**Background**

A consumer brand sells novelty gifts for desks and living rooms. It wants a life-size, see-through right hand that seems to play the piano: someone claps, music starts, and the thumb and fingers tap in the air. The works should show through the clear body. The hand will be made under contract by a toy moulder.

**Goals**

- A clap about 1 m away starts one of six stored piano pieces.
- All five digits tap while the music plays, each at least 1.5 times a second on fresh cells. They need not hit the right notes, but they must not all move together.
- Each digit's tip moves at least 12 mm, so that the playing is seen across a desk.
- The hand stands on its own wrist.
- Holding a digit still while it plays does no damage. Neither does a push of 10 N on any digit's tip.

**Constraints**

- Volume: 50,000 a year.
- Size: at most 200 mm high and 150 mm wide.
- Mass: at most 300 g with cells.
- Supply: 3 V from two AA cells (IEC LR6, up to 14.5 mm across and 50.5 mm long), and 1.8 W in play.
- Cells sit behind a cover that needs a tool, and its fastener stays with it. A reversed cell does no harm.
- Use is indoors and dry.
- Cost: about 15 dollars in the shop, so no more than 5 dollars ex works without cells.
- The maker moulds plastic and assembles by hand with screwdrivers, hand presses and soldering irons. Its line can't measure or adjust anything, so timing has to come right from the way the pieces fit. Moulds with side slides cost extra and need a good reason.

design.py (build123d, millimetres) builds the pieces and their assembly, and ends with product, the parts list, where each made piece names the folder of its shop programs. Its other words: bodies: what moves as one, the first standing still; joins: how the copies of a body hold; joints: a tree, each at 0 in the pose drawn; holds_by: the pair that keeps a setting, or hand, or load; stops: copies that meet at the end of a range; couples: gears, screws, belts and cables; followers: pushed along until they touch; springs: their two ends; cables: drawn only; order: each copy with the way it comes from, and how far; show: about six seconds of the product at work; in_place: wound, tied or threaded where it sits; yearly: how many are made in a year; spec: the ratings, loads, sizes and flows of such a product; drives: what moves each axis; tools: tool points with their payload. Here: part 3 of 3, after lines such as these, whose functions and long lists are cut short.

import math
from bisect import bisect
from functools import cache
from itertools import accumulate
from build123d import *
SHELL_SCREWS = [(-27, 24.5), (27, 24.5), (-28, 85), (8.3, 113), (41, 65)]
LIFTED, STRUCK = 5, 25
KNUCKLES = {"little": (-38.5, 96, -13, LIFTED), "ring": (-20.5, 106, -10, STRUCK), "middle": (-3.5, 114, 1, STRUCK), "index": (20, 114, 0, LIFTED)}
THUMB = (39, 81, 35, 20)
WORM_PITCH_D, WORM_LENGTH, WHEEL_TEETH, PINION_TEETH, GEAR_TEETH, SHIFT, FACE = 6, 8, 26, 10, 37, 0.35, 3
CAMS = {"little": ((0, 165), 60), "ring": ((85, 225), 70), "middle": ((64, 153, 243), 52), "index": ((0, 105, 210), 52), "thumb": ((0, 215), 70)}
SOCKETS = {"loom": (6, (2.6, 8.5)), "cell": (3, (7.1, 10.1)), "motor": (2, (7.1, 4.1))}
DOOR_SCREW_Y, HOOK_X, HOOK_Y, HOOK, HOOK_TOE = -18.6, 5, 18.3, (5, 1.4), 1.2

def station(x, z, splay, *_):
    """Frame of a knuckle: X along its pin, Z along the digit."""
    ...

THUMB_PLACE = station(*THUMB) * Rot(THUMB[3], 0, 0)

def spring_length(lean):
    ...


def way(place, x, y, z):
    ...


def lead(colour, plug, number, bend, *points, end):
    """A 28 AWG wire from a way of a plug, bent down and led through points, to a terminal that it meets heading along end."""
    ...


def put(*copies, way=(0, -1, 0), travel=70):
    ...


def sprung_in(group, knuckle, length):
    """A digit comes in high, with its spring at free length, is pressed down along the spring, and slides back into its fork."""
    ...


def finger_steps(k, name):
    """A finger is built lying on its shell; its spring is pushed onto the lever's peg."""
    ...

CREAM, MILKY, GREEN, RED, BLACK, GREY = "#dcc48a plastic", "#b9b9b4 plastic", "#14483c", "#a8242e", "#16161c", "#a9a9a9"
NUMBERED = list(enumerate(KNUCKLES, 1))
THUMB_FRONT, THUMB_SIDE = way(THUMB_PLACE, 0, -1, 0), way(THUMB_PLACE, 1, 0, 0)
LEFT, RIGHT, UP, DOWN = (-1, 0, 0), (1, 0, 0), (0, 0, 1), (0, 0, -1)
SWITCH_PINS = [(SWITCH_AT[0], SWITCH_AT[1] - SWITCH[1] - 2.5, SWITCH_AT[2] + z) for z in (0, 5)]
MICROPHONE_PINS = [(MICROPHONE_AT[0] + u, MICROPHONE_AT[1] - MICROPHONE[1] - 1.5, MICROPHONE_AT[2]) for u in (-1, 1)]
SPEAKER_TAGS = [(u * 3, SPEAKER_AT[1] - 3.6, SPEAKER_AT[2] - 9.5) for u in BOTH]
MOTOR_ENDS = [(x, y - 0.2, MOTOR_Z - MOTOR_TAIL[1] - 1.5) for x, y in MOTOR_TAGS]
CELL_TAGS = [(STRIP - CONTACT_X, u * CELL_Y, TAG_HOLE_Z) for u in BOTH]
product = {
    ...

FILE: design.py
    # Cell rail: 3 V from two AA cells in series, 0.6 A in play and 1.5 A with the motor starting. It comes in by the 3-way plug (red and black pair), and passes
    # the slide switch (green pair), which is the only stop, the resettable fuse F1, and Q4, which blocks a reversed supply.
    # Logic rail: 3.3 V, 5 mA, stepped up from the cell rail by U2, for the voice chip U1 and the microphone. It holds while the motor starts.
    # Motor, 0.4 A: MOSFET Q1 with flyback diode D1, 2-way plug, red and black pair. Speaker, 8 ohm: the MOSFET bridge Q5 to Q8 on the cell rail, worked by U1, black and green pair.
    # Microphone: filtered bias, amplifier Q3 and detector Q2 into U1, grey pair. Switch, speaker and microphone, which sit in the back shell, share the 6-way plug.
    # There is no brake, encoder or fan.
    "cables": [
        lead(GREY, "loom", 6, 3, (25.4, -8.6, 43.5), (23.5, -3, 37), MICROPHONE_PINS[0], end=(0, 1, 0)),
        lead(GREY, "loom", 5, 3, (26.8, -9.8, 45), (28, -5, 37), MICROPHONE_PINS[1], end=(0, 1, 0)),
        lead(BLACK, "loom", 4, 3, (20, -10.5, 42), (18, -6, 27), (16, 5, 21.5), (9, 12, 20.8), SPEAKER_TAGS[0], end=(0, 0.8, 0.6)),
        lead(GREEN, "loom", 3, 3, (21.5, -11.5, 42), (20, -6, 26), (17.5, 6, 19.5), (4, 11, 19.3), SPEAKER_TAGS[1], end=(0, 0.8, 0.6)),
        lead(RED, "cell", 1, 4.4, (26, -15.5, 48), (20.5, -15, 38), (19.5, -16, 22), (11, -18, 13.5), (-2, -18, 13), (-14, -17.8, 17.6), (-18, -8, 20), (-19, 2, 19.3), CELL_TAGS[0], end=LEFT),
        lead(BLACK, "cell", 3, 4.4, (27, -13.3, 48), (22.3, -14, 37), (21.3, -16.5, 21), (12, -19.2, 12.3), (-2, -19.5, 12.1), (-15, -18.9, 16), (-21, -13, 19.3), CELL_TAGS[1], end=LEFT),
        lead(RED, "motor", 2, 4.4, (25, -6, 48), (17.5, -9, 42), (13, -16, 28), (7, -16.5, 20.5), (-2, -14, 19.6), MOTOR_ENDS[0], end=(0, 1, 0)),
        lead(BLACK, "motor", 1, 4.4, (26.5, -7.2, 47), (18.5, -8.8, 39), (15.5, -14.5, 28), (10, -13.5, 21.3), MOTOR_ENDS[1], end=(0, 1, 0)),
        lead(GREEN, "loom", 2, 3, (16.5, -16.5, 43), (14, -18.6, 23), (2, -21.2, 15), (-12, -20.2, 18.5), (-18.5, -17, 28), (-18.5, -13, 50), (-17.5, -10, 64), (-20.5, -6.5, 66.5), (-21, -5, 55), (-23, -2.5, 47.5),
             SWITCH_PINS[0], end=(0, 1, 0)),
        lead(GREEN, "loom", 1, 3, (18, -18, 43), (15.5, -19, 22), (2, -21.6, 13.3), (-14, -19.9, 17), (-21, -17, 28), (-20, -14.5, 50), (-19.5, -12.5, 65), (-22.5, -9.5, 66.5), (-22.3, -8.5, 56), (-24, -4, 51.3),
             SWITCH_PINS[1], end=(0, 1, 0)),
    ],
    # The back shell lies open side up and is the jig: everything is laid into it from above, and nothing loose is turned over.
    # The camshaft goes in with its timing rib straight up
    "order": [
        {"put": ["Back shell-1"]}, put("Speaker-1", "Microphone-1"), put("Switch-1", "Switch knob-1"),
        *(step for k, name in NUMBERED for step in (finger_steps(k, name), sprung_in(name, KNUCKLES[name], spring_length(KNUCKLES[name][3])))),
        {"group": "motor", "steps": [{"put": ["Motor-1", "Motor shaft-1"]}, put("Motor collar-1", way=UP, travel=25), put("Worm-1", way=UP, travel=20)]},
        {"group": "cams", "steps": [{"put": ["Camshaft-1"]}, put("Shaft clip-1", way=UP, travel=10),
                                    *(put(copy, way=RIGHT, travel=75) for copy in ("Little cam-1", "Ring cam-1", "Middle cam-1", "Clutch spring-1", "Cam gear-1", "Clutch hub-1", "Index cam-1", "Thumb cam-1")),
                                    put("Shaft clip-2", way=UP, travel=10)]},
        put("Gear frame-1"), put("@motor"), put("@cams"), put(*(f"{name.title()} rod-1" for name in KNUCKLES)), put("Bracket-1"), put("Frame screw-1", "Frame screw-2"),
        {"put": ["Idler gear-1"], "path": [[0, -1.5, -0.6], [0, -40, 0]]}, put("Idler pin-1", way=LEFT, travel=50), put("Bearing cap-1"), put("Cap screw-1"),
        {"group": "board", "steps": [{"put": ["Board-1"]}, put(*(f"{name.title()} socket-1" for name in SOCKETS), way=RIGHT, travel=10),
                                     {"put": ["Foam tape-1"], "in_place": "wound"}]}, put("@board"),  # the tape is folded on
        {"group": "bridge", "steps": [{"put": ["Bridge contact-1"]}, put("Cell spring-1", way=LEFT, travel=10)]},
        {"group": "minus", "steps": [{"put": ["Contact-2"]}, put("Cell spring-2", way=RIGHT, travel=10)]},
        {"group": "cap", "steps": [{"put": ["Wrist cap-1"]}, *(put(copy, way=DOWN, travel=25) for copy in ("Contact-1", "@minus", "@bridge"))]},
        put("@cap"), put(*(f"{name.title()} plug-1" for name in SOCKETS), way=RIGHT, travel=40),
        {"group": "thumb", "steps": [{"put": ["Thumb lever-1"]}, put("Thumb pin-1", way=THUMB_SIDE, travel=20), put("Thumb crank-1", way=THUMB_FRONT, travel=15), put("Thumb screw-3", way=THUMB_FRONT, travel=20),
                                     put("Thumb shell-1", way=way(THUMB_PLACE, 0, 1, 0), travel=20), put("Thumb cover-1", way=THUMB_FRONT, travel=25), put("Thumb screw-1", "Thumb screw-2", way=THUMB_FRONT, travel=25),
                                     put("Return spring-3", way=way(station(*THUMB), 0, 0, -1), travel=12)]},
        sprung_in("thumb", THUMB, spring_length(STRUCK)),
        {"put": ["Palm shell-1"], "path": [[0, -17.5, 0], [0, -6, -2.6], [0, 0, -2], [0, -60, 0]]}, put(*(f"Shell screw-{k + 1}" for k in range(len(SHELL_SCREWS)))),
        put("Cell-1", way=DOWN, travel=25), put("Cell-2", way=DOWN, travel=25), {"put": ["Battery door-1"], "path": [[0, -HOOK_TOE - 0.05, 0], [0, 0, -15]]},
        put("Door screw-1", way=DOWN, travel=15),
    ],
    "show": [{"move": {"motor": 3 * 360 * WHEEL_TEETH * GEAR_TEETH / PINION_TEETH}, "seconds": 6, "steady": True}],
    "spec": {"grams": 220, "size": [130, None, 175], "volts": 3, "watts": 1.8,
             "loads": [{"joint": name, "newtons": 10} for name in CAMS]},  # someone presses on a digit
}
